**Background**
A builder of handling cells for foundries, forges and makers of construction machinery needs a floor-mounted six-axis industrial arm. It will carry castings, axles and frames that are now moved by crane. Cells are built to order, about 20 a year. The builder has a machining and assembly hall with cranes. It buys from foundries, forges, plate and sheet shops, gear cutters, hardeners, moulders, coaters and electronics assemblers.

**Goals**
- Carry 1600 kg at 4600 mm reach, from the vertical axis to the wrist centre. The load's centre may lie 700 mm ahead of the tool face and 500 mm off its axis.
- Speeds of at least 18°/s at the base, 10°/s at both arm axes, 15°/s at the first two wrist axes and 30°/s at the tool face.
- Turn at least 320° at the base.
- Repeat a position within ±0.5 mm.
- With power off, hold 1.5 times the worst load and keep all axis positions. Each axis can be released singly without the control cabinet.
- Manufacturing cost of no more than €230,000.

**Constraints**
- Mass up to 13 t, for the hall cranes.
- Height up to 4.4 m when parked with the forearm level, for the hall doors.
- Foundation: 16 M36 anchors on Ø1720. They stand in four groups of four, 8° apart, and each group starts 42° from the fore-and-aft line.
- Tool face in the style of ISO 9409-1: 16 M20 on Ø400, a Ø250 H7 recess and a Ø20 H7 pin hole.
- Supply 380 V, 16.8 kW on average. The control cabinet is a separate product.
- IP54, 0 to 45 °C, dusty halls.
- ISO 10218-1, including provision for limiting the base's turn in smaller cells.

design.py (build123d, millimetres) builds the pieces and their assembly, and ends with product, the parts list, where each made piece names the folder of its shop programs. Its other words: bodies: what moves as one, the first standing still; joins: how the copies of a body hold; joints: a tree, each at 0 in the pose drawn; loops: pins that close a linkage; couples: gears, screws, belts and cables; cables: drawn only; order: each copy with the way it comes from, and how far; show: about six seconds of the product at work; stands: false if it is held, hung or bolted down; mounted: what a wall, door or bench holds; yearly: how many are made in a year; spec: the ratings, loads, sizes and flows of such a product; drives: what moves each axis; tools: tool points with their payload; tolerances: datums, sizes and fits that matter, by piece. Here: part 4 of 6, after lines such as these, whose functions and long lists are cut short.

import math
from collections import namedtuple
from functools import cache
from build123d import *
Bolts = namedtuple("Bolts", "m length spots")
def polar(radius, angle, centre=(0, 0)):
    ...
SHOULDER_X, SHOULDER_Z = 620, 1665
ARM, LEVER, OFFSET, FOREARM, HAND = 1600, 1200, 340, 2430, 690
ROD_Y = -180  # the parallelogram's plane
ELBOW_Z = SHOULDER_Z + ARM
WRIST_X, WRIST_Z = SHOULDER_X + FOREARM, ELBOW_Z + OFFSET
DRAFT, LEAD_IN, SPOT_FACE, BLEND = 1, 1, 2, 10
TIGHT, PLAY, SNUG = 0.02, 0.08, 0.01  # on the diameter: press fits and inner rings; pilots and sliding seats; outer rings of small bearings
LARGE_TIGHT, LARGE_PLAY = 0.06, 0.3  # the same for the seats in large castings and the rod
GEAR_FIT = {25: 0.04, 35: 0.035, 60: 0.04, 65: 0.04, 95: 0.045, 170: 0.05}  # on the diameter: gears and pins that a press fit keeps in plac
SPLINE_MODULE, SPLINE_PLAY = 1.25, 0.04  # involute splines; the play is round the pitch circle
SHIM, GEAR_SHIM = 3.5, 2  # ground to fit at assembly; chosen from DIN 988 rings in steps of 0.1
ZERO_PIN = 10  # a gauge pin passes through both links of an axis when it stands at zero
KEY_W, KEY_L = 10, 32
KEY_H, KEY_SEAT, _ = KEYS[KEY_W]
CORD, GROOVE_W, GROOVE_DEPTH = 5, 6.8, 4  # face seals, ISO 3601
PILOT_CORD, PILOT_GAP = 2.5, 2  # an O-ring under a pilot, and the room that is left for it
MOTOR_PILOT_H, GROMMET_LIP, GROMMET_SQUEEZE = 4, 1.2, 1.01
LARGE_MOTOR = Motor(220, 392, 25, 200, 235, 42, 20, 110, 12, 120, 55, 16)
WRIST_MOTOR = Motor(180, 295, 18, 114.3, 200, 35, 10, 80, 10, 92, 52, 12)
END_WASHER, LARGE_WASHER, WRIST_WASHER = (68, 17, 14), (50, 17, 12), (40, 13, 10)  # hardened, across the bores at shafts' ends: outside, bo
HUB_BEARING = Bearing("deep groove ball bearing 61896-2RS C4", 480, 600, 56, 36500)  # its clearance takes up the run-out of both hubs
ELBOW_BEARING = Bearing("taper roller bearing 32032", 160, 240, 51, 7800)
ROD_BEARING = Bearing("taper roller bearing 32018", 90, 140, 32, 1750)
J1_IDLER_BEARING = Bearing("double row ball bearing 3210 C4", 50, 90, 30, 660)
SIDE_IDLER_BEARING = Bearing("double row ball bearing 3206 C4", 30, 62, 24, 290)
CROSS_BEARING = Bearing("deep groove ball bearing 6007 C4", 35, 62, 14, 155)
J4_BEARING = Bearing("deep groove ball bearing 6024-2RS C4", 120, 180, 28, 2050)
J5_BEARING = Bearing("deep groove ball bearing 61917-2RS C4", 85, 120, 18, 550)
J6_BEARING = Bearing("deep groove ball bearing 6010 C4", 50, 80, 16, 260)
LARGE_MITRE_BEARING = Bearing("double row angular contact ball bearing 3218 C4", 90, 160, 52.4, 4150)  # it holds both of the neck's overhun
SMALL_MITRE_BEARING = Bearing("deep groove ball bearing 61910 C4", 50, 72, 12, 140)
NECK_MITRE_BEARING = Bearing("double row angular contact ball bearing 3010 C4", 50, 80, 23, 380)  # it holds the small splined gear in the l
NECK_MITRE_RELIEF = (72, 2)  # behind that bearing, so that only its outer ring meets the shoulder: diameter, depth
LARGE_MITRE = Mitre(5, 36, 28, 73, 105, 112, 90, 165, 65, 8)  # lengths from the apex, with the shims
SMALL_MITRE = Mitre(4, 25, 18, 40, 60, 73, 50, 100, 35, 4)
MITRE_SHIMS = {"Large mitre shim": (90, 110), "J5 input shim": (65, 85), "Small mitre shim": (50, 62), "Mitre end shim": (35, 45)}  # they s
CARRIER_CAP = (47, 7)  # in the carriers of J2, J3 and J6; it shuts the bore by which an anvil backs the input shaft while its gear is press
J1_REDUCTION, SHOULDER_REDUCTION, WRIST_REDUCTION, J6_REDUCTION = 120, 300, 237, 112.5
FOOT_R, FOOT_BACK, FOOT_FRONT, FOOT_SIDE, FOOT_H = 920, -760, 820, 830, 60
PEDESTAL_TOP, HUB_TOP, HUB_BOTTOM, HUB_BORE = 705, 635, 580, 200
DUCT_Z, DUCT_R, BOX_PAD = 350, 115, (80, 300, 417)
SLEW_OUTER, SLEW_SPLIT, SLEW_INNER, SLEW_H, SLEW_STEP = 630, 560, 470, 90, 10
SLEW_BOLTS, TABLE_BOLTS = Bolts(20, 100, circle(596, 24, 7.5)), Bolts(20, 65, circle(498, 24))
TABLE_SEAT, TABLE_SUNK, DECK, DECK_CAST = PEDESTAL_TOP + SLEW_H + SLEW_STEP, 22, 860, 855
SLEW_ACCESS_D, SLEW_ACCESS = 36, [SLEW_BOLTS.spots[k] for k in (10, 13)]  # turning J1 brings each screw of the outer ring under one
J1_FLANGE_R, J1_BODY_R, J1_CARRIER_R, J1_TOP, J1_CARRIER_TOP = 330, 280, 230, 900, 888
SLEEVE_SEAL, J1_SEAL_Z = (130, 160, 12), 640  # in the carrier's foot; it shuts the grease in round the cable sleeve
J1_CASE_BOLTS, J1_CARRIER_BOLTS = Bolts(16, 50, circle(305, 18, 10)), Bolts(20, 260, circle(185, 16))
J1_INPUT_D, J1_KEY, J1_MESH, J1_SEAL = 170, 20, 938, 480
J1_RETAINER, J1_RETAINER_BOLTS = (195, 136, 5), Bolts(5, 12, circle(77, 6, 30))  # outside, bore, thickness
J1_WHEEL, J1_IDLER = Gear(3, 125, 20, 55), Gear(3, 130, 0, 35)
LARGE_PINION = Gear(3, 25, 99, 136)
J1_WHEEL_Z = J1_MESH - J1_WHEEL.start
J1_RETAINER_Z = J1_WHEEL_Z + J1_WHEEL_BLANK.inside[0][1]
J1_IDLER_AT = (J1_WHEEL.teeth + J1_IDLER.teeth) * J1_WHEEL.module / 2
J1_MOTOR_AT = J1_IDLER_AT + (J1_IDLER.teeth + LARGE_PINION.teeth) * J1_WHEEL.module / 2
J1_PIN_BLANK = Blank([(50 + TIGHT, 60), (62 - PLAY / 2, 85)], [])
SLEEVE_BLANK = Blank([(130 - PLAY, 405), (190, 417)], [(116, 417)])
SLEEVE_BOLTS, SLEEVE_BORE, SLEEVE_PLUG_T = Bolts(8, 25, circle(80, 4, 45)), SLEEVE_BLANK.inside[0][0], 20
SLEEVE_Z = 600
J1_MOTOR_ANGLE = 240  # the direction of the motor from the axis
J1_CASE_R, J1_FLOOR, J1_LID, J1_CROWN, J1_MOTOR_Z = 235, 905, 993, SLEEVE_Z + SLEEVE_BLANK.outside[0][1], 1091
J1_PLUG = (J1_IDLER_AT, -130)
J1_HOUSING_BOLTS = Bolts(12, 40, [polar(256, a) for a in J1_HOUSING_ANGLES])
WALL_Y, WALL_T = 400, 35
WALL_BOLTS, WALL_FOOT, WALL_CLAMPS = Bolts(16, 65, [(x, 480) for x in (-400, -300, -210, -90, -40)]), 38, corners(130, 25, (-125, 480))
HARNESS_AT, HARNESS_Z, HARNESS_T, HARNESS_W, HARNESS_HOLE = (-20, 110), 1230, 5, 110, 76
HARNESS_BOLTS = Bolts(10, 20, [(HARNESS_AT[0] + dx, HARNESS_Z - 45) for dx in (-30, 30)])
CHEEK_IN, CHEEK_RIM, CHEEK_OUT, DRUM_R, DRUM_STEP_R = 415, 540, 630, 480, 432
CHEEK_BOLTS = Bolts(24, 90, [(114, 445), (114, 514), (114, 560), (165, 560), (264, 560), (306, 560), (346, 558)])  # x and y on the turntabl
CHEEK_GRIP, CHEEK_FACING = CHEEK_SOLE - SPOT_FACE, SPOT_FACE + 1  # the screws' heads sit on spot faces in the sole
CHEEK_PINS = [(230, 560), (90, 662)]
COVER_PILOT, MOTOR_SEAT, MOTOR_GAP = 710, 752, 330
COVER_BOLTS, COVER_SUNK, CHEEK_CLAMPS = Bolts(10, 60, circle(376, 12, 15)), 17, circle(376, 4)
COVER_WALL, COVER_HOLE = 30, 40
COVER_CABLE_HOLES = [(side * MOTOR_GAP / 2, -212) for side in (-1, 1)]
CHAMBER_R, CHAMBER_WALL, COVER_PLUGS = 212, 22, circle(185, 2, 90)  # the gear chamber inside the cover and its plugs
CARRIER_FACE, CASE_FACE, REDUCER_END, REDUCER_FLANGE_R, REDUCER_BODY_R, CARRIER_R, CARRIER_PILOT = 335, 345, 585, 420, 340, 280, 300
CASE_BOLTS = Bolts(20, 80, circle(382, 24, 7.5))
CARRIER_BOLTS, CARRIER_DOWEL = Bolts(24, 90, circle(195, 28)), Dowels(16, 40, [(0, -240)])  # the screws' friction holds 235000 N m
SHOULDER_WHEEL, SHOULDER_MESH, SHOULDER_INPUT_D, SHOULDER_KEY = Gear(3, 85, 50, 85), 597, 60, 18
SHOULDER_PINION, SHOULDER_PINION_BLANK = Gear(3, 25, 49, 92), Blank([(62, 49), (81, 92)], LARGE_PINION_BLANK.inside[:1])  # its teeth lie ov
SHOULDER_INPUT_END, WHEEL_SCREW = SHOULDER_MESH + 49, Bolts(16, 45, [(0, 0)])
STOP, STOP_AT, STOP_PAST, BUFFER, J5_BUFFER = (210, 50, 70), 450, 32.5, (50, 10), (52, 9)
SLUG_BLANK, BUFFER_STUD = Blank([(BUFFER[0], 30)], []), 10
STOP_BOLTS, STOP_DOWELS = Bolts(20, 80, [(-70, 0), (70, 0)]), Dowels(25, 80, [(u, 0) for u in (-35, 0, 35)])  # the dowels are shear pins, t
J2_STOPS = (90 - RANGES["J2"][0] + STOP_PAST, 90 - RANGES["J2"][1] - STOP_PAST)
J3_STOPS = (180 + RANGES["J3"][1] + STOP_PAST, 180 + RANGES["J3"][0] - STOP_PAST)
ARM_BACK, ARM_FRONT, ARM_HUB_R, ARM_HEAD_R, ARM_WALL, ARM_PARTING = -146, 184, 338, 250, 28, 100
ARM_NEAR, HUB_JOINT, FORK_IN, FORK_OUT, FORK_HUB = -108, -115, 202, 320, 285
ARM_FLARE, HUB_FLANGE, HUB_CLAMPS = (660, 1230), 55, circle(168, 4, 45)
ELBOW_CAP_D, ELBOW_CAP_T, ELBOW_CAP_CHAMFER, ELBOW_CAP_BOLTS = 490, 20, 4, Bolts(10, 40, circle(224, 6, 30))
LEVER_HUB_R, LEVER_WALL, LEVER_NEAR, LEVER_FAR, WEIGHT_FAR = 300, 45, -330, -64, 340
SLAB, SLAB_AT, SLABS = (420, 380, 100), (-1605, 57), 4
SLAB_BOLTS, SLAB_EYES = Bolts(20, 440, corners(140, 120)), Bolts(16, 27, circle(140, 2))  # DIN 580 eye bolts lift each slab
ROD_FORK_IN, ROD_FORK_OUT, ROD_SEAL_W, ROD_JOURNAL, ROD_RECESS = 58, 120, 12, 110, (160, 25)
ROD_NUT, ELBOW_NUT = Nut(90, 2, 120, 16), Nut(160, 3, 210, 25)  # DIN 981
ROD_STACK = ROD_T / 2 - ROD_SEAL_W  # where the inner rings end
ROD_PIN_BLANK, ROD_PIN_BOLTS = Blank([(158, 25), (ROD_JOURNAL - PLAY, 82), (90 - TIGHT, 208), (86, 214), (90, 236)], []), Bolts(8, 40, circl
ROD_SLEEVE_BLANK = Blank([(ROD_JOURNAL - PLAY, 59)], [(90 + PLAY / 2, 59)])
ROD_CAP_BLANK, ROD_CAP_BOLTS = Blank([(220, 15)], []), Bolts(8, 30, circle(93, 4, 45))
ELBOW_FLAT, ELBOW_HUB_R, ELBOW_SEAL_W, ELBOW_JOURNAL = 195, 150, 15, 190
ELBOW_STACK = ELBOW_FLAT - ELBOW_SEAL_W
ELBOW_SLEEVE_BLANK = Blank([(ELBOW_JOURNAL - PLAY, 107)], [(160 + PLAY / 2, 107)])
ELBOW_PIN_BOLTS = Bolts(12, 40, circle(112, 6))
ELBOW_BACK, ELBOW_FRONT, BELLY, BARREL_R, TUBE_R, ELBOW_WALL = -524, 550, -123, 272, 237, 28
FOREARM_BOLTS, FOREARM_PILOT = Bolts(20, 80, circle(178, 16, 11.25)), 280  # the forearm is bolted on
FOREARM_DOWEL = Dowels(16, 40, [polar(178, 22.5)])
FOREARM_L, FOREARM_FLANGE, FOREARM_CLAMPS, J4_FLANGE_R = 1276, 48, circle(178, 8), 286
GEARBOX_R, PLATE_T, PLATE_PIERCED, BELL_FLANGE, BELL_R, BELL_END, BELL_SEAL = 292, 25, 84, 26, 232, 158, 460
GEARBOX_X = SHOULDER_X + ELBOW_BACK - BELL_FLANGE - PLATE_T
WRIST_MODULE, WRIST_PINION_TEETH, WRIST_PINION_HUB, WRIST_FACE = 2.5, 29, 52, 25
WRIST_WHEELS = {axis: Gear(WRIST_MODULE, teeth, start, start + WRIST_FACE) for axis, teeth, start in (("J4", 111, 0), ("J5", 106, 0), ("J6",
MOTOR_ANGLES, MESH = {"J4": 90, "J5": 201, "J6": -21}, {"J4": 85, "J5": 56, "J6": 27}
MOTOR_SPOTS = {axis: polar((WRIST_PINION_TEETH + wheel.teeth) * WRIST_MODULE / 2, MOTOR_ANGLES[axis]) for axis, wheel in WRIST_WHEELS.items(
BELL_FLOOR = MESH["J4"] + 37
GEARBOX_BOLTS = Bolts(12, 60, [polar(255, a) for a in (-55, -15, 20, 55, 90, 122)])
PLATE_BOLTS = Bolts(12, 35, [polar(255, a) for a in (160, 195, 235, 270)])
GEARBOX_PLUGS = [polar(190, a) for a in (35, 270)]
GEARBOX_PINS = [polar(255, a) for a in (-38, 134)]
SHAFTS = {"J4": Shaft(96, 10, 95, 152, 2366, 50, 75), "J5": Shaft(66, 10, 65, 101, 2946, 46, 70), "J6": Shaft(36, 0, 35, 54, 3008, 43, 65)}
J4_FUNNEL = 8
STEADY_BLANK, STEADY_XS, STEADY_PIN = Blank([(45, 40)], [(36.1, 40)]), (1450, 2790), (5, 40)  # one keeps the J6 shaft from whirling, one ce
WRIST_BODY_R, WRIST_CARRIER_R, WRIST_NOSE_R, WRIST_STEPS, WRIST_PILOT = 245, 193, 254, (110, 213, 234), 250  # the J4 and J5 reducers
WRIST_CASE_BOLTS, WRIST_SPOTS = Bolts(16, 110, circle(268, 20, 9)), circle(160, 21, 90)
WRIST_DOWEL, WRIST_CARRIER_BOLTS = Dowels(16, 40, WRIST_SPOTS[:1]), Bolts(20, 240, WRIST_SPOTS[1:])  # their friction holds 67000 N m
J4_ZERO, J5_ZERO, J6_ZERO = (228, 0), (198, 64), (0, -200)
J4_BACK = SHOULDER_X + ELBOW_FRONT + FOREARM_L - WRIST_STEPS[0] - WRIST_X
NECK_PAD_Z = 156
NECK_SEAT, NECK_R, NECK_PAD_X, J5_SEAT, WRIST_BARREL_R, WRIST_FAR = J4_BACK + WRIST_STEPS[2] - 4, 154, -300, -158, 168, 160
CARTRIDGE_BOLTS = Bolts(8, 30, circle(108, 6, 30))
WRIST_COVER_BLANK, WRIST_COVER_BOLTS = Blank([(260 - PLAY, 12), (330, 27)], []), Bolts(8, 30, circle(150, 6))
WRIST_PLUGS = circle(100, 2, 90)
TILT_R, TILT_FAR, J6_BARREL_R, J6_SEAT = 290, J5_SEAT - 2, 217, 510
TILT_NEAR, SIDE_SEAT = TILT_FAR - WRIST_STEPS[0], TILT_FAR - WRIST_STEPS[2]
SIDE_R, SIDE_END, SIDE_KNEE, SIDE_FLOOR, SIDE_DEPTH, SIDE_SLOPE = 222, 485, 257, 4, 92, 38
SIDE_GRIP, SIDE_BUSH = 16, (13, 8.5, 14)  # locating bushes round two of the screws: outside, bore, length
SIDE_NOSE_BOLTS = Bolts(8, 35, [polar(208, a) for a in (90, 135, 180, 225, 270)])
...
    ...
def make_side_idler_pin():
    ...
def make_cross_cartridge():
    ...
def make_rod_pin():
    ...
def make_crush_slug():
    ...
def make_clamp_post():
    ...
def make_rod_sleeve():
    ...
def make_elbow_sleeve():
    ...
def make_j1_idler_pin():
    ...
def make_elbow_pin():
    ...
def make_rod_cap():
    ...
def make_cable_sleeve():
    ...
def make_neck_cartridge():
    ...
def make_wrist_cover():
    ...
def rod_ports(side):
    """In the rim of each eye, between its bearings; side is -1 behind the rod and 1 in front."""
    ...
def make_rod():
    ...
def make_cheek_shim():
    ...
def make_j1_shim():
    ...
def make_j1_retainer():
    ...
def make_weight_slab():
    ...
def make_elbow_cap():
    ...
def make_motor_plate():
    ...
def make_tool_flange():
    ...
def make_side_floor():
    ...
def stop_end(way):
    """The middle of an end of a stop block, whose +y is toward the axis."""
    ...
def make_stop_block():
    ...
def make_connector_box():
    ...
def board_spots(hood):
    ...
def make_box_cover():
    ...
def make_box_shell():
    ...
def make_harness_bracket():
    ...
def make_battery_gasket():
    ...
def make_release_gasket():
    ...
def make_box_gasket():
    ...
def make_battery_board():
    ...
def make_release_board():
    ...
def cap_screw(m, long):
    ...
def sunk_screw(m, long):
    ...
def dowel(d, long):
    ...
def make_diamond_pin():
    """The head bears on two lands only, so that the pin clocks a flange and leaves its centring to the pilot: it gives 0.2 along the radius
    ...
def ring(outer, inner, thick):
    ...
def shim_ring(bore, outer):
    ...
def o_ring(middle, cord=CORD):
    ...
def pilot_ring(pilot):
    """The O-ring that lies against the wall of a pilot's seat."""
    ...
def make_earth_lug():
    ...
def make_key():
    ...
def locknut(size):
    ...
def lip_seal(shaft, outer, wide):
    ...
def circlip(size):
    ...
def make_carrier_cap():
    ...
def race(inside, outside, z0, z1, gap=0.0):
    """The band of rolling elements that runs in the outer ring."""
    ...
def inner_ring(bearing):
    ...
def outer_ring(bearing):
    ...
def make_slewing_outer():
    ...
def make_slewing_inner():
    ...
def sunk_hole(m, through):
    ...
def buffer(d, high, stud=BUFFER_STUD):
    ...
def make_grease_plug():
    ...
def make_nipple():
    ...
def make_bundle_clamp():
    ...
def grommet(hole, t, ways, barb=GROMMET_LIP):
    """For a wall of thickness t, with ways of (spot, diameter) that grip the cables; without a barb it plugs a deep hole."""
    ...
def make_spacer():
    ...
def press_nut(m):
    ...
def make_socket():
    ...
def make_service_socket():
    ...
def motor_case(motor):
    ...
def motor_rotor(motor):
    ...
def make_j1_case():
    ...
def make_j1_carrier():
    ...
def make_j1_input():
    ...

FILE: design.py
@cache
def make_shoulder_case():
    r, body = CARRIER_R + 2, REDUCER_BODY_R
    with BuildPart() as case:
        spun("Z", [(r, CASE_FACE), (REDUCER_FLANGE_R, CASE_FACE), (REDUCER_FLANGE_R, CHEEK_IN), (body - PLAY / 2, CHEEK_IN), (body - PLAY / 2, CHEEK_IN + 30), (body - 1, CHEEK_IN + 32), (body - 1, 518), (250, 518), (250, REDUCER_END - 0.2), (40.04, REDUCER_END - 0.2), (40.04, 560), (225, 560), (225, 500), (r, 500)])
        spun("Z", race(CARRIER_R, CARRIER_R + 16, 360, 490, 0.04), mode=Mode.SUBTRACT)
        cut_at("-Z", CASE_FACE, CASE_BOLTS.spots, sunk_hole(CASE_BOLTS.m, CHEEK_IN - CASE_FACE))
    return case.part


@cache
def make_shoulder_carrier():
    pilot = (CARRIER_PILOT - PLAY) / 2
    with BuildPart() as carrier:
        spun("Z", [(0, CARRIER_FACE - 8), (pilot - 1, CARRIER_FACE - 8), (pilot, CARRIER_FACE - 7), (pilot, CARRIER_FACE), (CARRIER_R, CARRIER_FACE), *race(CARRIER_R, CARRIER_R + 16, 360, 490), (CARRIER_R, 498), (220, 498), (220, 545), (40.04, 545), (40.04, 400), (0, 400)])
        plain_holes("-Z", CARRIER_FACE, CARRIER_BOLTS.spots, CARRIER_BOLTS.m, 44)
        dowel_holes("-Z", CARRIER_FACE, CARRIER_DOWEL)
        plain_holes("-Z", CARRIER_FACE - 8, [(0, 0)], CARRIER_CAP[0], 80)
        plain_holes("-Z", CARRIER_FACE - 8, CARRIER_THREADS, POST_BOLTS.m, 24)
    return carrier.part


@cache
def make_shoulder_input():
    r, end = (SHOULDER_INPUT_D + GEAR_FIT[SHOULDER_INPUT_D]) / 2, SHOULDER_INPUT_END
    with BuildPart() as part:
        spun("Z", [(0, 401), (40, 401), (40, 545.1), (60, 545.1), (60, 559.9), (40, 559.9), (40, SHOULDER_MESH), (r, SHOULDER_MESH), (r, end - 1), (r - 1, end), (0, end)])
        fitted_key(SHOULDER_INPUT_D, SHOULDER_KEY, 45, SHOULDER_MESH + 24)
        plain_holes("+Z", end, WHEEL_SCREW.spots, WHEEL_SCREW.m, 36)
    return part.part


@cache
def make_wrist_case():
    r, body, (a, b, c) = WRIST_CARRIER_R + 2, WRIST_BODY_R, WRIST_STEPS
    with BuildPart() as case:
        spun("Z", [(r, 0), (body - 1, 0), (body - 1, a - 32), (body - PLAY / 2, a - 30), (body - PLAY / 2, a), (J4_FLANGE_R, a), (J4_FLANGE_R, b - 3), (J4_FLANGE_R - 3, b), (WRIST_NOSE_R, b), (WRIST_NOSE_R, c - 2), (WRIST_NOSE_R - 2, c), (r, c)])
        spun("Z", race(WRIST_CARRIER_R, WRIST_CARRIER_R + 14, 20, 200, 0.04), mode=Mode.SUBTRACT)
        cut_at("+Z", b, WRIST_CASE_BOLTS.spots, sunk_hole(WRIST_CASE_BOLTS.m, b - a))
        plain_holes("+Z", c, SIDE_NOSE_BOLTS.spots, SIDE_NOSE_BOLTS.m, 20)
        plain_holes("+Z", c, [J4_ZERO], ZERO_PIN, 15)
        plain_holes("-Z", 0, [J5_ZERO], ZERO_PIN, 15)
    return case.part


@cache
def make_wrist_carrier():
    r, pilot, end = WRIST_CARRIER_R, WRIST_PILOT / 2, WRIST_STEPS[2] - 4
    with BuildPart() as carrier:
        spun("Z", [(pilot, -2), (r, -2), *race(r, r + 14, 20, 200), (r, end), (pilot, end), (pilot, end - 25), (60.04, end - 25), (60.04, 23), (pilot, 23)])
        spun("Z", race(60, 75, 80, 150, 0.04), mode=Mode.SUBTRACT)
        for way, h in (("-Z", -2), ("+Z", end)):
            cut_at(way, h, WRIST_CARRIER_BOLTS.spots, sunk_hole(WRIST_CARRIER_BOLTS.m, end))
            dowel_holes(way, h, WRIST_DOWEL)
    return carrier.part


def make_j4_input():
    with BuildPart() as part:
        spun("Z", [(40, -40), (60, -40), *race(60, 75, 80, 150), (60, 200), (40, 200)])
        splined_bore(SHAFTS["J4"].seat, -40, 32, J4_FUNNEL)
    return part.part


def make_j5_input():
    r, shoulder = (LARGE_MITRE.bore + TIGHT) / 2, LARGE_MITRE.end + TILT_FAR
    with BuildPart() as part:
        spun("Z", [(23, shoulder - 60), (r - 1, shoulder - 60), (r, shoulder - 59), (r, shoulder), (60, shoulder), *race(60, 75, 80, 150), (60, 200), (23, 200)])
        keyseat(LARGE_MITRE.bore, J5_KEY)
    return part.part


def make_j6_case():
    a, b, _ = J6_STEPS
    with BuildPart() as case:
        spun("Z", [(25.04, J6_BACK), (J6_BODY_R - 1, J6_BACK), (J6_BODY_R - 1, J6_SEAT - 30), (J6_BODY_R - PLAY / 2, J6_SEAT - 28), (J6_BODY_R - PLAY / 2, J6_SEAT), (J6_BARREL_R, J6_SEAT), (J6_BARREL_R, a - 3), (J6_BARREL_R - 3, a), (183, a), (183, b - 2), (181, b), (167, b), (167, J6_SEAT + 15), (150, J6_SEAT + 15), (150, J6_BACK + 14), (25.04, J6_BACK + 14)])
        spun("Z", race(165, 176, 530, 590, 0.04), mode=Mode.SUBTRACT)
        cut_at("+Z", a, J6_CASE_BOLTS.spots, sunk_hole(J6_CASE_BOLTS.m, a - J6_SEAT))
        plain_holes("+Z", a, [J6_ZERO], ZERO_PIN, 15)
    return case.part


def make_j6_carrier():
    face, pilot = J6_STEPS[2], (FLANGE_PILOT - PLAY) / 2
    with BuildPart() as carrier:
        spun("Z", [(0, 570), (25.04, 570), (25.04, J6_BACK + 24), (148, J6_BACK + 24), (148, J6_SEAT + 17), (165, J6_SEAT + 17), *race(165, 176, 530, 590), (165, face), (pilot, face), (pilot, face + 7), (pilot - 1, face + 8), (0, face + 8)])
        plain_holes("+Z", face, J6_OUTPUT_BOLTS.spots, J6_OUTPUT_BOLTS.m, 38)
        dowel_holes("+Z", face, FLANGE_DOWEL)
        plain_holes("+Z", face + 8, [(0, 0)], CARRIER_CAP[0], 80)
    return carrier.part


def make_j6_input():
    r, shoulder = (SMALL_MITRE.bore + TIGHT) / 2, CROSS_X + SMALL_MITRE.end
    with BuildPart() as part:
        spun("Z", [(0, shoulder - 58), (r - 1, shoulder - 58), (r, shoulder - 57), (r, shoulder), (25, shoulder), (25, J6_BACK + 14.1), (40, J6_BACK + 14.1), (40, J6_BACK + 23.9), (25, J6_BACK + 23.9), (25, 569), (0, 569)])
        keyseat(SMALL_MITRE.bore, J6_KEY)
    return part.part


# ---- Bought: mitre gears, with the apex at the origin and the hub toward +z. A gear maker supplies them with seats, keyways and splines finished
@cache
def mitre_gear(gear, splined=False):
    m, cone = gear.module, gear.module * gear.teeth / math.sqrt(2)
    spur, toe = gear.teeth * math.sqrt(2), 1 - gear.face / cone
    on_cone = lambda rise, scale=1: ((cone + rise) / math.sqrt(2) * scale, (cone - rise) / math.sqrt(2) * scale)
    flank = [(*on_cone(rise), 180 / gear.teeth - math.sqrt(2) * (half_tooth(m, spur, cone + rise) - 0.06)) for rise in (-1.25 * m, -0.5 * m, 0.25 * m, 1.1 * m)]
    rays = [Vector(*polar(r, 180 / gear.teeth + way * a), z) for way, points in ((-1, flank[::-1]), (1, flank)) for r, z, a in points]
    middle = Vector(*polar(1, 180 / gear.teeth), 1).normalized()
    ends = [[ray * (scale * cone / ray.dot(middle)) for ray in rays] for scale in (toe - 0.03, 1.03)]
    sides = [[ends[0][k - 1], ends[0][k], ends[1][k], ends[1][k - 1]] for k in range(len(rays))]
    gap = Solid(Shell([Face(Wire.make_polygon(points)) for points in ends + sides]))
    toe_foot, heel_foot = on_cone(-2 * m, toe), on_cone(-2 * m)
    bore, seat, end = gear.bore / 2 - 2.5 * SPLINE_MODULE * splined, gear.seat - GEAR_SHIM, gear.end - GEAR_SHIM
    with BuildPart() as part:
        spun("Z", [(bore, gear.front), (toe_foot[0] - abs(gear.front - toe_foot[1]) - 0.5, gear.front), toe_foot, on_cone(m, toe), on_cone(m), heel_foot, (heel_foot[0] - 2, gear.back), (gear.hub / 2 + 4, gear.back), (gear.hub / 2 + 4, seat), ((gear.hub + TIGHT) / 2, seat), ((gear.hub + TIGHT) / 2, end), (bore, end)])
        if gear is LARGE_MITRE:  # the seat of the bearing in which the small gear runs
            held = NECK_MITRE_BEARING if splined else SMALL_MITRE_BEARING
            drum("Z", (held.outer - SNUG) / 2, gear.front - 5, gear.front + held.width, mode=Mode.SUBTRACT)
            if splined:
                drum("Z", NECK_MITRE_RELIEF[0] / 2, gear.front, gear.front + held.width + NECK_MITRE_RELIEF[1], mode=Mode.SUBTRACT)
        if splined:
            splined_bore(gear.bore, end, gear.front - 1, gear.funnel)
        else:
            keyway(gear.bore, KEY_W + PLAY, gear.front - 1 if gear is SMALL_MITRE else gear.back - 4, end)
        with PolarLocations(0, gear.teeth):
            add(gap, mode=Mode.SUBTRACT)
    return part.part


# ---- Where the pieces stand
SHOULDER, ELBOW, WRIST = Pos(SHOULDER_X, 0, SHOULDER_Z), Pos(SHOULDER_X, 0, ELBOW_Z), Pos(WRIST_X, 0, WRIST_Z)
J1_DRIVE, BOX = Rot(0, 0, J1_MOTOR_ANGLE), Pos(FOOT_BACK, 0, 0)
NEAR, FAR = SHOULDER * along("-Y"), SHOULDER * Rot(0, 0, 180) * along("-Y")
LOW_EYE, HIGH_EYE, ELBOW_EYE = (along("+Y", y, spot) for y, spot in ((ROD_Y, (SHOULDER_X - LEVER, SHOULDER_Z)), (ROD_Y, (SHOULDER_X - LEVER, ELBOW_Z)), (0, (SHOULDER_X, ELBOW_Z))))
GEARBOX, *STEADIES = (along("+X", x, (0, WRIST_Z)) for x in (GEARBOX_X, *STEADY_XS))
CROSS_CARTRIDGE = WRIST * along("+Y", SIDE_SEAT, (CROSS_X, 0))
J4_UNIT, J5_UNIT, J6_UNIT = WRIST * along("+X", J4_BACK), WRIST * along("-Y", TILT_FAR), WRIST * along("+X")
SIDE, NECK_CARTRIDGE = WRIST * along("-Y", SIDE_SEAT - SIDE_FLOOR), WRIST * along("+X", NECK_SEAT - 23)
FOREARM_AT, TOOL = Pos(SHOULDER_X + ELBOW_FRONT, 0, WRIST_Z), J6_UNIT * Pos(0, 0, J6_STEPS[2])

# Each gear is turned so that its teeth stand in its mate's gaps.
J1_IDLER_TURN = meshing(0, J1_WHEEL.teeth, 0, J1_IDLER.teeth)
J1_MOTOR = J1_DRIVE * along("-Z", J1_MOTOR_Z, (J1_MOTOR_AT, 0))
J1_ROTOR = J1_MOTOR * Rot(0, 0, -meshing(J1_IDLER_TURN, J1_IDLER.teeth, 0, LARGE_PINION.teeth))
SHOULDER_MOTORS = [(side * along("-Z", MOTOR_SEAT, polar(MOTOR_GAP / 2, a)), -meshing(0, SHOULDER_WHEEL.teeth, a, SHOULDER_PINION.teeth)) for side in (FAR, NEAR) for a in (0, 180)]
LARGE_MOTORS = [J1_MOTOR * Rot(0, 0, 90)] + [place * Rot(0, 0, 180) for place, _ in SHOULDER_MOTORS]
LARGE_ROTORS = [J1_ROTOR] + [place * Rot(0, 0, turn) for place, turn in SHOULDER_MOTORS]
WRIST_MOTORS = [GEARBOX * along("+Z", 0, spot, 90) for spot in MOTOR_SPOTS.values()]
WRIST_ROTORS = [GEARBOX * along("+Z", 0, MOTOR_SPOTS[axis], meshing(0, WRIST_WHEELS[axis].teeth, a, WRIST_PINION_TEETH)) for axis, a in MOTOR_ANGLES.items()]
LARGE_MITRE_TURN, THROUGH_TURN = 180 / LARGE_MITRE.teeth, 180 / SMALL_MITRE.teeth
SIDE_IDLER_TURN = meshing(THROUGH_TURN, SIDE_GEAR.teeth, 0, SIDE_IDLER.teeth)
CROSS_TURN = meshing(SIDE_IDLER_TURN, SIDE_IDLER.teeth, 0, SIDE_GEAR.teeth)
SIDE_IDLER_AT = SIDE * along("+Z", SIDE_BEARING_Z - SIDE_IDLER_SHOULDER, (CROSS_X / 2, 0), SIDE_IDLER_TURN)
J6_INPUT_TURN = 180 + 180 / SMALL_MITRE.teeth + CROSS_TURN
THROUGH, CROSS = WRIST * along("-Y", 0, (0, 0), THROUGH_TURN), WRIST * along("-Y", 0, (CROSS_X, 0), CROSS_TURN)
J5_INPUT, J6_INPUT, ROD = J5_UNIT * Rot(0, 0, LARGE_MITRE_TURN), J6_UNIT * Rot(0, 0, J6_INPUT_TURN), LOW_EYE * Rot(0, 0, -90)
NECK_MITRES, J5_MITRE, KEYED_MITRES = WRIST * along("-X"), WRIST * along("-Y", turn=LARGE_MITRE_TURN), (THROUGH, CROSS, J6_INPUT * Pos(0, 0, CROSS_X))


def up(z):
    return Pos(0, 0, z)


def screws(place, way, h, bolts, kind=cap_screw):
    return [place * along(way, h, spot) * kind(bolts.m, bolts.length) for spot in bolts.spots]


def pins(place, h, dowels, oversize=0):
    return [place * Pos(*spot, h - dowels.length / 2) * dowel(dowels.d + oversize, dowels.length) for spot in dowels.spots]


def clocking_place(place, h, dowels, head=1):
    """head: which way along z the pin's head stands."""
    (x, y), = dowels.spots
    return place * Pos(x, y, h) * Rot(0, 0, math.degrees(math.atan2(y, x))) * Rot(90 - 90 * head, 0, 0) * up(-dowels.length / 2)


def stop_place(side, way, h, angle):
    return side * along("+Z", h, polar(STOP_AT, angle), angle + 90) * Rot(0, 180 * (way == "-Z"), 0)


def drive_shaft_place(axis):
    return along("+X", SHAFTS[axis].start, (0, WRIST_Z))


def key_at(place, d, z):
    return place * Pos(d / 2 - KEY_SEAT, 0, z) * make_key()


# The far side's frame is mirrored, so its angles run the other way.
STOPS = [stop_place(FAR, "-Z", CHEEK_IN, 180 - a) for a in J2_STOPS] + [stop_place(NEAR, "-Z", CHEEK_IN, a) for a in J3_STOPS]
DOGS = [stop_place(FAR, "+Z", CARRIER_FACE, 90), stop_place(NEAR, "+Z", CARRIER_FACE, 180)]
BUFFERS = [place * stop_end(way) for place, way in zip(STOPS, ("-X", "+X", "+X", "-X"))] + [SHOULDER * fold_seat(k) for k in range(2)]
POSTS = [SHOULDER * along("-Y", CARRIER_FACE - 8, turn=HUB_HEADING - 90), ELBOW * along("+Y", ELBOW_FLAT, ELBOW_POST)]
BUNDLE_CLAMPS = [POSTS[0] * up(POST_H), *(SHOULDER * along("+Y", FORK_OUT, spot) for spot in ARM_CLAMPS), POSTS[1] * up(POST_H), ELBOW * along("+Y", BARREL_R + 1, ELBOW_PAD_AT, -90)]
SLEEVE_TOP = SLEEVE_Z + length(SLEEVE_BLANK)
ROD_EYES, HOODS = (LOW_EYE, HIGH_EYE), (BATTERY_HOOD, RELEASE_HOOD)
MOTOR_BOLTS = {LARGE_MOTOR: Bolts(12, 40, motor_spots(LARGE_MOTOR)), WRIST_MOTOR: Bolts(12, 30, motor_spots(WRIST_MOTOR))}
PINION_SCREWS = {LARGE_MOTOR: Bolts(16, 40, [(0, 0)]), WRIST_MOTOR: Bolts(12, 35, [(0, 0)])}
HOOD_SCREW, BOARD_SCREW, IDLER_SCREW = Bolts(5, 20, []), Bolts(4, 8, []), Bolts(16, 45, [(J1_IDLER_AT, 0)])

GREASE_PLUGS = {  # by what they close: their body and places
    "J1 gear": ("turntable", [J1_DRIVE * along(way, h, J1_PLUG) for way, h in (("+Z", J1_LID), ("-Z", J1_FLOOR))]),
    "gearbox": ("forearm", [GEARBOX * along("-Z", 0, spot) for spot in GEARBOX_PLUGS]),
    "wrist": ("wrist", [WRIST * along("+Y", WRIST_FAR - 12 + length(WRIST_COVER_BLANK), spot) for spot in WRIST_PLUGS]),
    "hand": ("hand", [WRIST * along("-X", J6_BACK_WALL[0], spot) for spot in J6_PLUGS]),
    "side cover": ("hand", [SIDE * port for port in SIDE_PORTS]),
    "elbow": ("forearm", [ELBOW * ELBOW_PORTS[-1]]),
    "rod": ("rod", [ROD * port for port in rod_ports(1)]),
}
NIPPLES = {"slewing bearing": ("turntable", SLEW_PORTS), "elbow": ("forearm", [ELBOW * port for port in ELBOW_PORTS[:-1]]), "rod": ("rod", [ROD * port for port in rod_ports(-1)])}
BOX_FRONT, EARTH = BOX * along("-X", -BOX_DEPTH, BOX_MIDDLE), BOX * along("-X", -SHEET, EARTH_BOLT.spots[0])
HOOD_HEADS = [BOX * Pos(*spot, HOOD_SEAT + HOOD_GRIP) for hood in HOODS for spot in shifted(hood_spots(hood), hood.at)]
NUTS_IN_SIDE = [BOX * along("-Y", BOX_W / 2 - SHEET, spot) for spot in PLUG_BOLTS.spots]
NUTS_IN_FRONT = [BOX_FRONT * along("-Z", -SHEET, spot) for spot in BOX_COVER_BOLTS.spots]
NUTS_IN_TOP = {m: [BOX * along("-Z", BOX_TOP - SHEET, spot) for hood in HOODS for spot in shifted(spots(hood), hood.at)] for m, spots in ((4, board_spots), (5, hood_spots))}
BEARING_PLACES = {
    HUB_BEARING: [SHOULDER * along("+Y", HUB_JOINT)],
    ELBOW_BEARING: [ELBOW_EYE * up(z) for z in (-ELBOW_STACK, ELBOW_STACK - ELBOW_BEARING.width)],
    ROD_BEARING: [eye * up(z) for eye in ROD_EYES for z in (-ROD_STACK, ROD_STACK - ROD_BEARING.width)],
    J1_IDLER_BEARING: [J1_DRIVE * Pos(J1_IDLER_AT, 0, J1_MESH)],
    J4_BEARING: [GEARBOX * up(BELL_FLOOR)],
    J5_BEARING: [GEARBOX * up(MESH["J4"])],
    J6_BEARING: [GEARBOX * up(PLATE_T - J6_BEARING.width)],
    LARGE_MITRE_BEARING: [WRIST * along("-X", -LARGE_MITRE.seat)],
    NECK_MITRE_BEARING: [WRIST * along("-X", -SMALL_MITRE.seat)],
    SMALL_MITRE_BEARING: [WRIST * along("-Y", -SMALL_MITRE.seat)],
    CROSS_BEARING: [SIDE * up(34), CROSS * up(SMALL_MITRE.end), CROSS * up(-SIDE_SEAT - CROSS_BEARING.width)],
    SIDE_IDLER_BEARING: [SIDE * Pos(CROSS_X / 2, 0, SIDE_BEARING_Z)],
}


def inner_rings(bearing):
    return [place * inner_ring(bearing) for place in BEARING_PLACES[bearing]]


def outer_rings(bearing):
    return [place * outer_ring(bearing) for place in BEARING_PLACES[bearing]]


def at_each(places, piece):
    return [place * piece for place in places]


if __name__ == "__main__":
    HERE = Pos()
    assembly = Compound(children=[
        make_pedestal(),  # Pedestal-1
        up(PEDESTAL_TOP) * make_slewing_outer(),  # Slewing bearing outer ring-1
        up(PEDESTAL_TOP) * make_slewing_inner(),  # Slewing bearing inner ring-1
        *screws(HERE, "+Z", PEDESTAL_TOP + SLEW_H - 21, SLEW_BOLTS),  # Slewing ring screw
        make_turntable(),  # Turntable-1
        *screws(HERE, "+Z", DECK - TABLE_SUNK, TABLE_BOLTS),  # Turntable screw
        *at_each((Pos(*spot, DECK_CAST - SLEEVE_PLUG_T) for spot in SLEW_ACCESS), grommet(SLEW_ACCESS_D, SLEEVE_PLUG_T, [], 0)),  # Deck plug
        up(HUB_TOP) * make_j1_shim(),  # J1 shim-1
        make_j1_case(),  # J1 reducer case-1
        make_j1_carrier(),  # J1 reducer carrier-1
        along("-Z", J1_SEAL_Z) * lip_seal(*SLEEVE_SEAL),  # Sleeve seal-1
        J1_DRIVE * make_j1_input(),  # J1 reducer input-1
        *screws(HERE, "+Z", J1_TOP - 17, J1_CASE_BOLTS),  # J1 case screw
        *screws(HERE, "+Z", J1_CARRIER_TOP - 21, J1_CARRIER_BOLTS),  # J1 carrier screw
        J1_DRIVE * up(J1_WHEEL_Z) * make_j1_wheel(),  # J1 wheel-1
        J1_DRIVE * up(J1_RETAINER_Z) * make_j1_retainer(),  # J1 wheel retainer-1
        *screws(J1_DRIVE, "+Z", J1_RETAINER_Z + J1_RETAINER[2], J1_RETAINER_BOLTS, sunk_screw),  # Retainer screw, thread lock
        J1_DRIVE * make_j1_housing(),  # J1 gear housing-1
        up(J1_TOP + GROOVE_DEPTH - CORD / 2) * o_ring(J1_SEAL),  # J1 housing O-ring-1
        J1_DRIVE * along("+Z", J1_MESH, (J1_IDLER_AT, 0), J1_IDLER_TURN) * make_j1_idler(),  # J1 idler-1
        *inner_rings(J1_IDLER_BEARING),  # J1 idler bearing inner ring
        *outer_rings(J1_IDLER_BEARING),  # J1 idler bearing outer ring
        J1_DRIVE * Pos(J1_IDLER_AT, 0, J1_LID - length(J1_PIN_BLANK)) * make_j1_idler_pin(),  # J1 idler pin-1
        J1_DRIVE * Pos(J1_IDLER_AT, 0, J1_FLOOR - END_WASHER[2]) * ring(*END_WASHER),  # J1 idler washer-1
        *screws(J1_DRIVE, "-Z", J1_FLOOR - END_WASHER[2], IDLER_SCREW),  # J1 idler screw, thread lock
        *screws(J1_DRIVE, "+Z", J1_TOP + 20 - SPOT_FACE, J1_HOUSING_BOLTS),  # J1 housing screw
        J1_DRIVE * up(SLEEVE_Z) * make_cable_sleeve(),  # Cable sleeve-1
        *screws(J1_DRIVE, "+Z", J1_CROWN + 12, SLEEVE_BOLTS),  # Sleeve screw
        along("+Z", SLEEVE_TOP - SLEEVE_PLUG_T, turn=90) * grommet(SLEEVE_BORE, SLEEVE_PLUG_T, ENTRY_WAYS, 0),  # Sleeve grommet-1
        along("-Z", SLEEVE_Z + SLEEVE_PLUG_T) * grommet(SLEEVE_BORE, SLEEVE_PLUG_T, [((0, 0), SLEEVE_BORE - 10)], 0),  # Sleeve edge guard-1
        make_rear_wall(),  # Rear wall-1
        *screws(HERE, "+Z", DECK + WALL_FOOT, WALL_BOLTS),  # Wall screw
        make_harness_bracket(),  # Harness bracket-1
        *screws(HERE, "-Y", WALL_Y - HARNESS_T, HARNESS_BOLTS),  # Bracket screw, thread lock
        Pos(*HARNESS_AT, HARNESS_Z - HARNESS_T) * grommet(HARNESS_HOLE, HARNESS_T, HARNESS_WAYS),  # Harness grommet-1
        *at_each((along("-Z", DECK + SHIM), up(DECK)), make_cheek_shim()),  # Cheek shim
        FAR * make_far_cheek(),  # Far cheek-1
        NEAR * make_near_cheek(),  # Near cheek-1
        *screws(HERE, "+Z", DECK + SHIM + CHEEK_GRIP, CHEEK_BOLTS._replace(spots=both_sides(CHEEK_BOLTS.spots))),  # Cheek screw
        *[Pos(*spot, DECK - 30) * dowel(20, 80) for spot in both_sides(CHEEK_PINS)],  # Cheek dowel
        *at_each((FAR, NEAR), make_shoulder_case()),  # Shoulder reducer case
        *at_each((FAR, NEAR), make_shoulder_carrier()),  # Shoulder reducer carrier
        *at_each((FAR, NEAR), make_shoulder_input()),  # Shoulder reducer input
        *[s for side in (FAR, NEAR) for s in screws(side, "-Z", CASE_FACE + 21, CASE_BOLTS)],  # Shoulder case screw
        *[s for side in (FAR, NEAR) for s in screws(side, "-Z", CARRIER_FACE - HUB_FLANGE, CARRIER_BOLTS)],  # Shoulder carrier screw
        *at_each((FAR * up(CARRIER_FACE - 7), NEAR * up(CARRIER_FACE - 7), TOOL * along("-Z", 7)), make_carrier_cap()),  # Carrier cap
        *at_each((side * up(SHOULDER_MESH) for side in (FAR, NEAR)), make_shoulder_wheel()),  # Shoulder wheel
        *at_each((side * up(SHOULDER_INPUT_END + 1) for side in (FAR, NEAR)), ring(*END_WASHER)),  # Wheel washer
        *[s for side in (FAR, NEAR) for s in screws(side, "+Z", SHOULDER_INPUT_END + 1 + END_WASHER[2], WHEEL_SCREW)],  # Wheel screw, thread lock
        *at_each((FAR, NEAR), make_shoulder_cover()),  # Shoulder cover
        *at_each((side * up(REDUCER_END + GROOVE_DEPTH - CORD / 2) for side in (FAR, NEAR)), o_ring(2 * CHAMBER_R + CHAMBER_WALL)),  # Chamber O-ring
        *[s for side in (FAR, NEAR) for s in screws(side, "+Z", 690 - COVER_SUNK, COVER_BOLTS)],  # Shoulder cover screw
        *at_each((side * along("+Z", MOTOR_SEAT - COVER_WALL, spot, 180 * (spot[0] < 0)) for side in (FAR, NEAR) for spot in COVER_CABLE_HOLES), grommet(COVER_HOLE, COVER_WALL, COVER_WAYS)),  # Cover grommet
        *at_each((side * Pos(*spot, MOTOR_SEAT) for side in (FAR, NEAR) for spot in COVER_PLUGS), make_grease_plug()),  # Shoulder cover plug
        *[pin for place in STOPS + DOGS for pin in pins(place, 0, STOP_DOWELS, TIGHT)],  # Stop dowel
        *at_each(STOPS + DOGS, make_stop_block()),  # Stop block
        *[s for place in STOPS + DOGS for s in screws(place, "+Z", STOP[2] - 21, STOP_BOLTS)],  # Stop screw
        *at_each(BUFFERS, make_crush_slug()),  # Crush slug
        *at_each((place * up(length(SLUG_BLANK)) for place in BUFFERS), buffer(*BUFFER, length(SLUG_BLANK) + BUFFER_STUD)),  # Shoulder buffer
        *at_each((place * up(MOTOR_PILOT_H + PILOT_GAP / 2) for place in LARGE_MOTORS), pilot_ring(LARGE_MOTOR.pilot)),  # Large motor O-ring
        *at_each(LARGE_MOTORS, motor_case(LARGE_MOTOR)),  # Large motor stator
        *at_each(LARGE_ROTORS, motor_rotor(LARGE_MOTOR)),  # Large motor rotor
        J1_ROTOR * up(LARGE_MOTOR.shoulder) * make_large_pinion(),  # Large pinion-1
        *at_each((place * up(LARGE_MOTOR.shoulder) for place in LARGE_ROTORS[1:]), make_shoulder_pinion()),  # Shoulder pinion
        *at_each((place * up(LARGE_MOTOR.tip + 2) for place in LARGE_ROTORS), ring(*LARGE_WASHER)),  # Large pinion washer
        *[s for place in LARGE_ROTORS for s in screws(place, "+Z", LARGE_MOTOR.tip + 2 + LARGE_WASHER[2], PINION_SCREWS[LARGE_MOTOR])],  # Large pinion screw, thread lock
        *[s for place in LARGE_MOTORS for s in screws(place, "-Z", -LARGE_MOTOR.flange, MOTOR_BOLTS[LARGE_MOTOR])],  # Large motor screw
        SHOULDER * make_lower_arm(),  # Lower arm-1
        SHOULDER * along("+Y", FORK_OUT - ARM_WALL, ARM_EXIT) * grommet(HARNESS_HOLE, ARM_WALL, HARNESS_WAYS),  # Arm grommet-1
        *at_each((place * Pos(*spot) for place in POSTS for spot in POST_BOLTS.spots), make_clamp_post()),  # Clamp post
        *at_each(BUNDLE_CLAMPS, make_bundle_clamp()),  # Bundle clamp
        *[s for k in (0, 3) for s in screws(BUNDLE_CLAMPS[k], "+Z", BUNDLE_CLAMP[2], POST_BOLTS)],  # Post screw, thread lock
        *[s for k in (1, 2, 4) for s in screws(BUNDLE_CLAMPS[k], "+Z", BUNDLE_CLAMP[2], BUNDLE_BOLTS)],  # Clamp screw, thread lock
        *inner_rings(HUB_BEARING),  # Hub bearing inner ring
        *outer_rings(HUB_BEARING),  # Hub bearing outer ring
        SHOULDER * make_lever(),  # Lever-1
        *at_each((SHOULDER * along("+Y", WEIGHT_FAR - (SLABS - k) * SLAB[2], SLAB_AT) for k in range(SLABS)), make_weight_slab()),  # Counterweight slab
        *screws(SHOULDER * along("+Y", 0, SLAB_AT), "+Z", WEIGHT_FAR, SLAB_BOLTS),  # Slab screw
        ROD * make_rod(),  # Rod-1
        *inner_rings(ROD_BEARING),  # Rod bearing inner ring
        *outer_rings(ROD_BEARING),  # Rod bearing outer ring
        *[eye * along(way, sign(way) * ROD_STACK) * lip_seal(ROD_JOURNAL, ROD_BEARING.outer, ROD_SEAL_W) for eye in ROD_EYES for way in ("-Z", "+Z")],  # Rod seal
        *at_each((eye * up(-ROD_FORK_OUT) for eye in ROD_EYES), make_rod_pin()),  # Rod pin
        *[s for eye in ROD_EYES for s in screws(eye, "-Z", -ROD_FORK_OUT, ROD_PIN_BOLTS, sunk_screw)],  # Rod pin screw
        *at_each((eye * up(ROD_STACK) for eye in ROD_EYES), make_rod_sleeve()),  # Rod sleeve
        *at_each((eye * up(ROD_STACK + length(ROD_SLEEVE_BLANK)) for eye in ROD_EYES), locknut(ROD_NUT)),  # Rod locknut
        *at_each((LOW_EYE * along(way, sign(way) * ROD_FORK_OUT) for way in ("-Z", "+Z")), make_rod_cap()),  # Lever cap
        *at_each((HIGH_EYE * along(way, sign(way) * ROD_FORK_OUT) for way in ("-Z", "+Z")), make_rod_cap()),  # Rod cap
        *[s for way in ("-Z", "+Z") for s in screws(LOW_EYE, way, sign(way) * (ROD_FORK_OUT + length(ROD_CAP_BLANK)), ROD_CAP_BOLTS, sunk_screw)],  # Lever cap screw
        *[s for way in ("-Z", "+Z") for s in screws(HIGH_EYE, way, sign(way) * (ROD_FORK_OUT + length(ROD_CAP_BLANK)), ROD_CAP_BOLTS, sunk_screw)],  # Rod cap screw
        ELBOW * make_elbow_housing(),  # Elbow housing-1
        *inner_rings(ELBOW_BEARING),  # Elbow bearing inner ring
        *outer_rings(ELBOW_BEARING),  # Elbow bearing outer ring
        *[ELBOW_EYE * along(way, sign(way) * ELBOW_STACK) * lip_seal(ELBOW_JOURNAL, ELBOW_BEARING.outer, ELBOW_SEAL_W) for way in ("-Z", "+Z")],  # Elbow seal
        ELBOW_EYE * up(-FORK_HUB - 20) * make_elbow_pin(),  # Elbow pin-1
        *screws(ELBOW_EYE, "-Z", -FORK_HUB - 20, ELBOW_PIN_BOLTS),  # Elbow pin screw
        ELBOW_EYE * up(ELBOW_STACK) * make_elbow_sleeve(),  # Elbow sleeve-1
        ELBOW_EYE * up(ELBOW_STACK + length(ELBOW_SLEEVE_BLANK)) * locknut(ELBOW_NUT),  # Elbow locknut-1
        *at_each((ELBOW_EYE * along(way, sign(way) * FORK_OUT) for way in ("-Z", "+Z")), make_elbow_cap()),  # Elbow cap
        *[s for way in ("-Z", "+Z") for s in screws(ELBOW_EYE, way, sign(way) * (FORK_OUT + ELBOW_CAP_T), ELBOW_CAP_BOLTS, sunk_screw)],  # Elbow cap screw
        FOREARM_AT * make_forearm(),  # Forearm-1
        *screws(FOREARM_AT, "+X", FOREARM_FLANGE, FOREARM_BOLTS),  # Forearm screw
        *at_each([clocking_place(FOREARM_AT * along("+X"), 0, FOREARM_DOWEL), clocking_place(J4_UNIT, WRIST_STEPS[2] - 4, WRIST_DOWEL, -1), clocking_place(J5_UNIT, -2, WRIST_DOWEL), clocking_place(TOOL, 0, FLANGE_DOWEL, -1), *(clocking_place(side, CARRIER_FACE, CARRIER_DOWEL) for side in (FAR, NEAR))], make_diamond_pin()),  # Clocking dowel
        GEARBOX * make_gear_case(),  # Wrist gear case-1
        GEARBOX * up(PLATE_T + GROOVE_DEPTH - CORD / 2) * o_ring(BELL_SEAL),  # Gear case O-ring-1
        GEARBOX * make_motor_plate(),  # Motor plate-1
        *[GEARBOX * Pos(*spot) * dowel(10, 70) for spot in GEARBOX_PINS],  # Gearbox dowel
        *screws(GEARBOX, "-Z", 13, GEARBOX_BOLTS),  # Gearbox screw
        *screws(GEARBOX, "-Z", 13, PLATE_BOLTS),  # Plate screw
        *at_each((place * up(MOTOR_PILOT_H + PILOT_GAP / 2) for place in WRIST_MOTORS), pilot_ring(WRIST_MOTOR.pilot)),  # Wrist motor O-ring
        *at_each(WRIST_MOTORS, motor_case(WRIST_MOTOR)),  # Wrist motor stator
        *at_each(WRIST_ROTORS, motor_rotor(WRIST_MOTOR)),  # Wrist motor rotor
        WRIST_ROTORS[0] * up(WRIST_MOTOR.shoulder) * make_j4_pinion(),  # J4 pinion-1
        WRIST_ROTORS[1] * up(WRIST_MOTOR.shoulder) * make_j5_pinion(),  # J5 pinion-1
        WRIST_ROTORS[2] * up(WRIST_MOTOR.shoulder) * make_j6_pinion(),  # J6 pinion-1
        *at_each((place * up(WRIST_MOTOR.tip + 2) for place in WRIST_ROTORS), ring(*WRIST_WASHER)),  # Wrist pinion washer
        *[s for place in WRIST_ROTORS for s in screws(place, "+Z", WRIST_MOTOR.tip + 2 + WRIST_WASHER[2], PINION_SCREWS[WRIST_MOTOR])],  # Wrist pinion screw, thread lock
        *[s for place in WRIST_MOTORS for s in screws(place, "-Z", -WRIST_MOTOR.flange, MOTOR_BOLTS[WRIST_MOTOR])],  # Wrist motor screw
        GEARBOX * up(MESH["J4"]) * make_j4_wheel(),  # J4 wheel-1
        GEARBOX * up(MESH["J5"]) * make_j5_wheel(),  # J5 wheel-1
        GEARBOX * up(MESH["J6"] - WRIST_WHEELS["J6"].start) * make_j6_wheel(),  # J6 wheel-1
        *inner_rings(J4_BEARING),  # J4 shaft bearing inner ring
        *outer_rings(J4_BEARING),  # J4 shaft bearing outer ring
        *inner_rings(J5_BEARING),  # J5 shaft bearing inner ring
        *outer_rings(J5_BEARING),  # J5 shaft bearing outer ring
        *inner_rings(J6_BEARING),  # J6 shaft bearing inner ring
        *outer_rings(J6_BEARING),  # J6 shaft bearing outer ring
        drive_shaft_place("J4") * make_j4_shaft(),  # J4 shaft-1
        drive_shaft_place("J5") * make_j5_shaft(),  # J5 shaft-1
        drive_shaft_place("J6") * make_j6_shaft(),  # J6 shaft-1
        *at_each(STEADIES, make_steady_bush()),  # Steady bush
        *at_each((place * along("+X", -STEADY_PIN[1] / 2, (0, length(STEADY_BLANK) / 2)) for place in STEADIES), ring(STEADY_PIN[0] + LARGE_TIGHT, 3, STEADY_PIN[1])),  # Steady pin
        GEARBOX * up(MESH["J6"] + WRIST_FACE) * make_thrust_ring(),  # Thrust ring-1
        *[key_at(drive_shaft_place(axis), shaft.seat, shaft.rear / 2) for axis, shaft in SHAFTS.items()],  # Key
        *[key_at(place * up(SMALL_MITRE.front), SMALL_MITRE.bore, z) for place in (THROUGH, CROSS) for z in CROSS_KEYS],  # Key
        *[key_at(J5_INPUT, LARGE_MITRE.bore, J5_KEY), key_at(J6_INPUT, SMALL_MITRE.bore, J6_KEY)],  # Key
        *at_each((J4_UNIT, J5_UNIT), make_wrist_case()),  # Wrist reducer case
        *at_each((J4_UNIT, J5_UNIT), make_wrist_carrier()),  # Wrist reducer carrier
        J4_UNIT * make_j4_input(),  # J4 reducer input-1
        J5_INPUT * make_j5_input(),  # J5 reducer input-1
        *[s for unit in (J4_UNIT, J5_UNIT) for s in screws(unit, "+Z", WRIST_STEPS[1] - 17, WRIST_CASE_BOLTS)],  # Wrist case screw
        *screws(J4_UNIT, "-Z", 19, WRIST_CARRIER_BOLTS),  # Wrist carrier screw
        *screws(J5_UNIT, "+Z", WRIST_STEPS[2] - 25, WRIST_CARRIER_BOLTS),  # Wrist carrier screw
        WRIST * make_wrist_housing(),  # Wrist housing-1
        *[WRIST * along(way, sign(way) * NECK_PAD_Z, (NECK_PAD_X, 0)) * buffer(*J5_BUFFER) for way in ("-Z", "+Z")],  # J5 buffer
        NECK_CARTRIDGE * make_neck_cartridge(),  # Neck cartridge-1
        *screws(NECK_CARTRIDGE, "-Z", 0, CARTRIDGE_BOLTS, sunk_screw),  # Cartridge screw
        *inner_rings(LARGE_MITRE_BEARING),  # Large mitre bearing inner ring

        *outer_rings(LARGE_MITRE_BEARING),  # Large mitre bearing outer ring
        NECK_MITRES * mitre_gear(LARGE_MITRE, True),  # Large splined mitre gear-1
        J5_MITRE * mitre_gear(LARGE_MITRE),  # Large mitre gear-1
        NECK_MITRES * up(LARGE_MITRE.seat - GEAR_SHIM) * shim_ring(*MITRE_SHIMS["Large mitre shim"]),  # Large mitre shim-1
        J5_MITRE * up(LARGE_MITRE.end - GEAR_SHIM) * shim_ring(*MITRE_SHIMS["J5 input shim"]),  # J5 input shim-1
        *inner_rings(NECK_MITRE_BEARING),  # Neck mitre bearing inner ring
        *outer_rings(NECK_MITRE_BEARING),  # Neck mitre bearing outer ring
        *inner_rings(SMALL_MITRE_BEARING),  # Small mitre bearing inner ring
        *outer_rings(SMALL_MITRE_BEARING),  # Small mitre bearing outer ring
        NECK_MITRES * mitre_gear(SMALL_MITRE, True),  # Small splined mitre gear-1
        *at_each(KEYED_MITRES, mitre_gear(SMALL_MITRE)),  # Small mitre gear
        *at_each((place * up(SMALL_MITRE.seat - GEAR_SHIM) for place in (NECK_MITRES, THROUGH)), shim_ring(*MITRE_SHIMS["Small mitre shim"])),  # Small mitre shim
        *at_each((place * up(SMALL_MITRE.end - GEAR_SHIM) for place in KEYED_MITRES), shim_ring(*MITRE_SHIMS["Mitre end shim"])),  # Mitre end shim
        WRIST * along("+Y", WRIST_FAR - 12) * make_wrist_cover(),  # Wrist cover-1
        WRIST * along("+Y", WRIST_FAR - 12 - PILOT_GAP / 2) * pilot_ring(WRIST_COVER_BLANK.outside[0][0]),  # Wrist cover O-ring-1
        *screws(WRIST, "+Y", WRIST_FAR + 15, WRIST_COVER_BOLTS, sunk_screw),  # Wrist cover screw
        WRIST * make_tilt_housing(),  # Tilting housing-1
        THROUGH * up(SMALL_MITRE.front) * make_through_shaft(),  # Through shaft-1
        CROSS * up(SMALL_MITRE.front) * make_cross_shaft(),  # Cross shaft-1
        CROSS_CARTRIDGE * make_cross_cartridge(),  # Cross cartridge-1
        *screws(CROSS_CARTRIDGE, "-Z", 0, CROSS_BOLTS, sunk_screw),  # Cross cartridge screw, thread lock
        *inner_rings(CROSS_BEARING),  # Cross bearing inner ring
        *outer_rings(CROSS_BEARING),  # Cross bearing outer ring
        *at_each((THROUGH * up(-SIDE_SEAT), CROSS * up(-SIDE_SEAT)), make_side_gear()),  # Side gear
        SIDE_IDLER_AT * make_side_idler(),  # Side idler-1
        *inner_rings(SIDE_IDLER_BEARING),  # Side idler bearing inner ring
        *outer_rings(SIDE_IDLER_BEARING),  # Side idler bearing outer ring
        SIDE_IDLER_AT * up(SIDE_CLIP_Z) * circlip(SIDE_CLIP),  # Side idler circlip-1
        SIDE * Pos(CROSS_X / 2, 0, 2) * make_side_idler_pin(),  # Side idler pin-1
        SIDE * up(-SIDE_FLOOR) * make_side_floor(),  # Side floor plate-1
        SIDE * make_side_cover(),  # Side cover-1
        *screws(SIDE, "+Z", SIDE_GRIP, SIDE_NOSE_BOLTS) + screws(SIDE, "+Z", SIDE_GRIP, SIDE_TOWER_BOLTS),  # Side cover screw
        *[SIDE * Pos(*spot, -SIDE_FLOOR - 5) * ring(*SIDE_BUSH) for spot in SIDE_BUSHES],  # Locating bush
        *at_each((place for _, places in GREASE_PLUGS.values() for place in places), make_grease_plug()),  # Grease plug
        *at_each((place for _, places in NIPPLES.values() for place in places), make_nipple()),  # Grease nipple
        J6_UNIT * make_j6_case(),  # J6 reducer case-1
        J6_UNIT * make_j6_carrier(),  # J6 reducer carrier-1
        J6_INPUT * make_j6_input(),  # J6 reducer input-1
        *screws(J6_UNIT, "+Z", J6_STEPS[0] - 13, J6_CASE_BOLTS),  # J6 case screw
        TOOL * make_tool_flange(),  # Tool flange-1
        *screws(TOOL, "+Z", FLANGE_T - FLANGE_RECESS[1] - 21, J6_OUTPUT_BOLTS),  # Flange screw
        BOX * make_connector_box(),  # Connector box-1
        *screws(BOX, "-X", -SHEET, BOX_BOLTS),  # Box screw
        *at_each((BOX * along("+Y", BOX_W / 2, (PLUG_X, z)) for z in PLUG_Z), make_socket()),  # Base connector
        BOX * along("+Y", BOX_W / 2, (PLUG_X, SERVICE_Z)) * make_service_socket(),  # Service socket-1
        *screws(BOX, "+Y", BOX_W / 2 + 4, PLUG_BOLTS),  # Connector screw
        BOX * make_box_shell(),  # Box shell-1
        *at_each(NUTS_IN_SIDE + NUTS_IN_TOP[4], press_nut(4)),  # Press nut M4
        *at_each(NUTS_IN_FRONT + NUTS_IN_TOP[5], press_nut(5)),  # Press nut M5
        BOX * along("-X", 0, (0, DUCT_Z)) * grommet(ENTRY_HOLE, SHEET, ENTRY_WAYS),  # Entry grommet-1
        EARTH * make_earth_lug(),  # Earth lug-1
        EARTH * up(EARTH_LUG[1]) * cap_screw(EARTH_BOLT.m, EARTH_BOLT.length),  # Earth screw-1
        BOX_FRONT * make_box_gasket(),  # Box gasket-1
        BOX_FRONT * up(GASKET_FITTED) * make_box_cover(),  # Box cover-1
        *screws(BOX_FRONT, "+Z", GASKET_FITTED + BOX_COVER_T, BOX_COVER_BOLTS, sunk_screw),  # Box cover screw
        *at_each((BOX * Pos(*hood.at) * Pos(*hood.way, BOX_TOP - SHEET) for hood in HOODS), grommet(HOOD_HOLE, SHEET, [((0, 0), HOOD_HOLE - 8)])),  # Box grommet
        *[BOX * Pos(*spot, BOX_TOP) * make_spacer() for hood in HOODS for spot in shifted(board_spots(hood), hood.at)],  # Board spacer
        BOX * Pos(*BATTERY_HOOD.at, BOX_TOP + STANDOFF) * make_battery_board(),  # Encoder battery board-1
        BOX * Pos(*RELEASE_HOOD.at, BOX_TOP + STANDOFF) * make_release_board(),  # Brake release board-1
        *[s for hood in HOODS for s in screws(BOX, "+Z", BOX_TOP + STANDOFF + BOARD_T, BOARD_SCREW._replace(spots=shifted(board_spots(hood), hood.at)))],  # Board screw
        BOX * Pos(*BATTERY_HOOD.at, BOX_TOP) * make_battery_gasket(),  # Battery gasket-1
        BOX * Pos(*RELEASE_HOOD.at, BOX_TOP) * make_release_gasket(),  # Brake release gasket-1
        BOX * Pos(*BATTERY_HOOD.at, HOOD_SEAT) * make_battery_hood(),  # Battery hood-1
        BOX * Pos(*RELEASE_HOOD.at, HOOD_SEAT) * make_release_hood(),  # Brake release hood-1
        *at_each(HOOD_HEADS, ring(*HOOD_WASHER)),  # Hood sealing washer
        *at_each((place * up(HOOD_WASHER[2]) for place in HOOD_HEADS), cap_screw(HOOD_SCREW.m, HOOD_SCREW.length)),  # Hood screw
    ])


# ---- The product
RED, GREY, DARK = "#c4161c paint", "#9da1a6 paint", "#3e4042 paint"
IRON, GEAR_STEEL, SHAFT_STEEL, PLATE = "ductile iron", "case-hardening steel 16MnCr5", "alloy steel 42CrMo4", "structural steel S355"
UNITS = {
    "large": "AC servo motor 220 frame, 400 V 11 kW 2000 rpm 52.5 N m, 24 V brake 72 N m, multiturn absolute encoder",
    "wrist": "AC servo motor 180 frame, 400 V 7.5 kW 1500 rpm 48 N m, 119 N m peak, 3000 rpm at most, 24 V brake 55 N m, multiturn absolute encoder",
    "J1": f"hollow cycloidal reducer size 660, {J1_REDUCTION}:1, 26000 N m",
    "shoulder": f"cycloidal reducer size 840, {SHOULDER_REDUCTION}:1, 91000 N m, with main bearings",
    "J45": f"hollow cycloidal reducer size 570, {WRIST_REDUCTION}:1, 29400 N m, with main bearings; splined input for J4, keyed for J5",
    "J6": f"cycloidal reducer size 430, {J6_REDUCTION}:1, 8820 N m, with main bearings",
    "slew": "sealed cross-roller slewing bearing 940 x 1260 x 100",
}
BEARING_NAMES = {"Hub": HUB_BEARING, "Elbow": ELBOW_BEARING, "Rod": ROD_BEARING, "J1 idler": J1_IDLER_BEARING, "J4 shaft": J4_BEARING, "J5 shaft": J5_BEARING, "J6 shaft": J6_BEARING, "Large mitre": LARGE_MITRE_BEARING, "Neck mitre": NECK_MITRE_BEARING, "Small mitre": SMALL_MITRE_BEARING, "Cross": CROSS_BEARING, "Side idler": SIDE_IDLER_BEARING}


def made(material, finish, *names):
    return {name: {"folder": name.lower().replace(" ", "_"), "material": material, "finish": finish} for name in names}
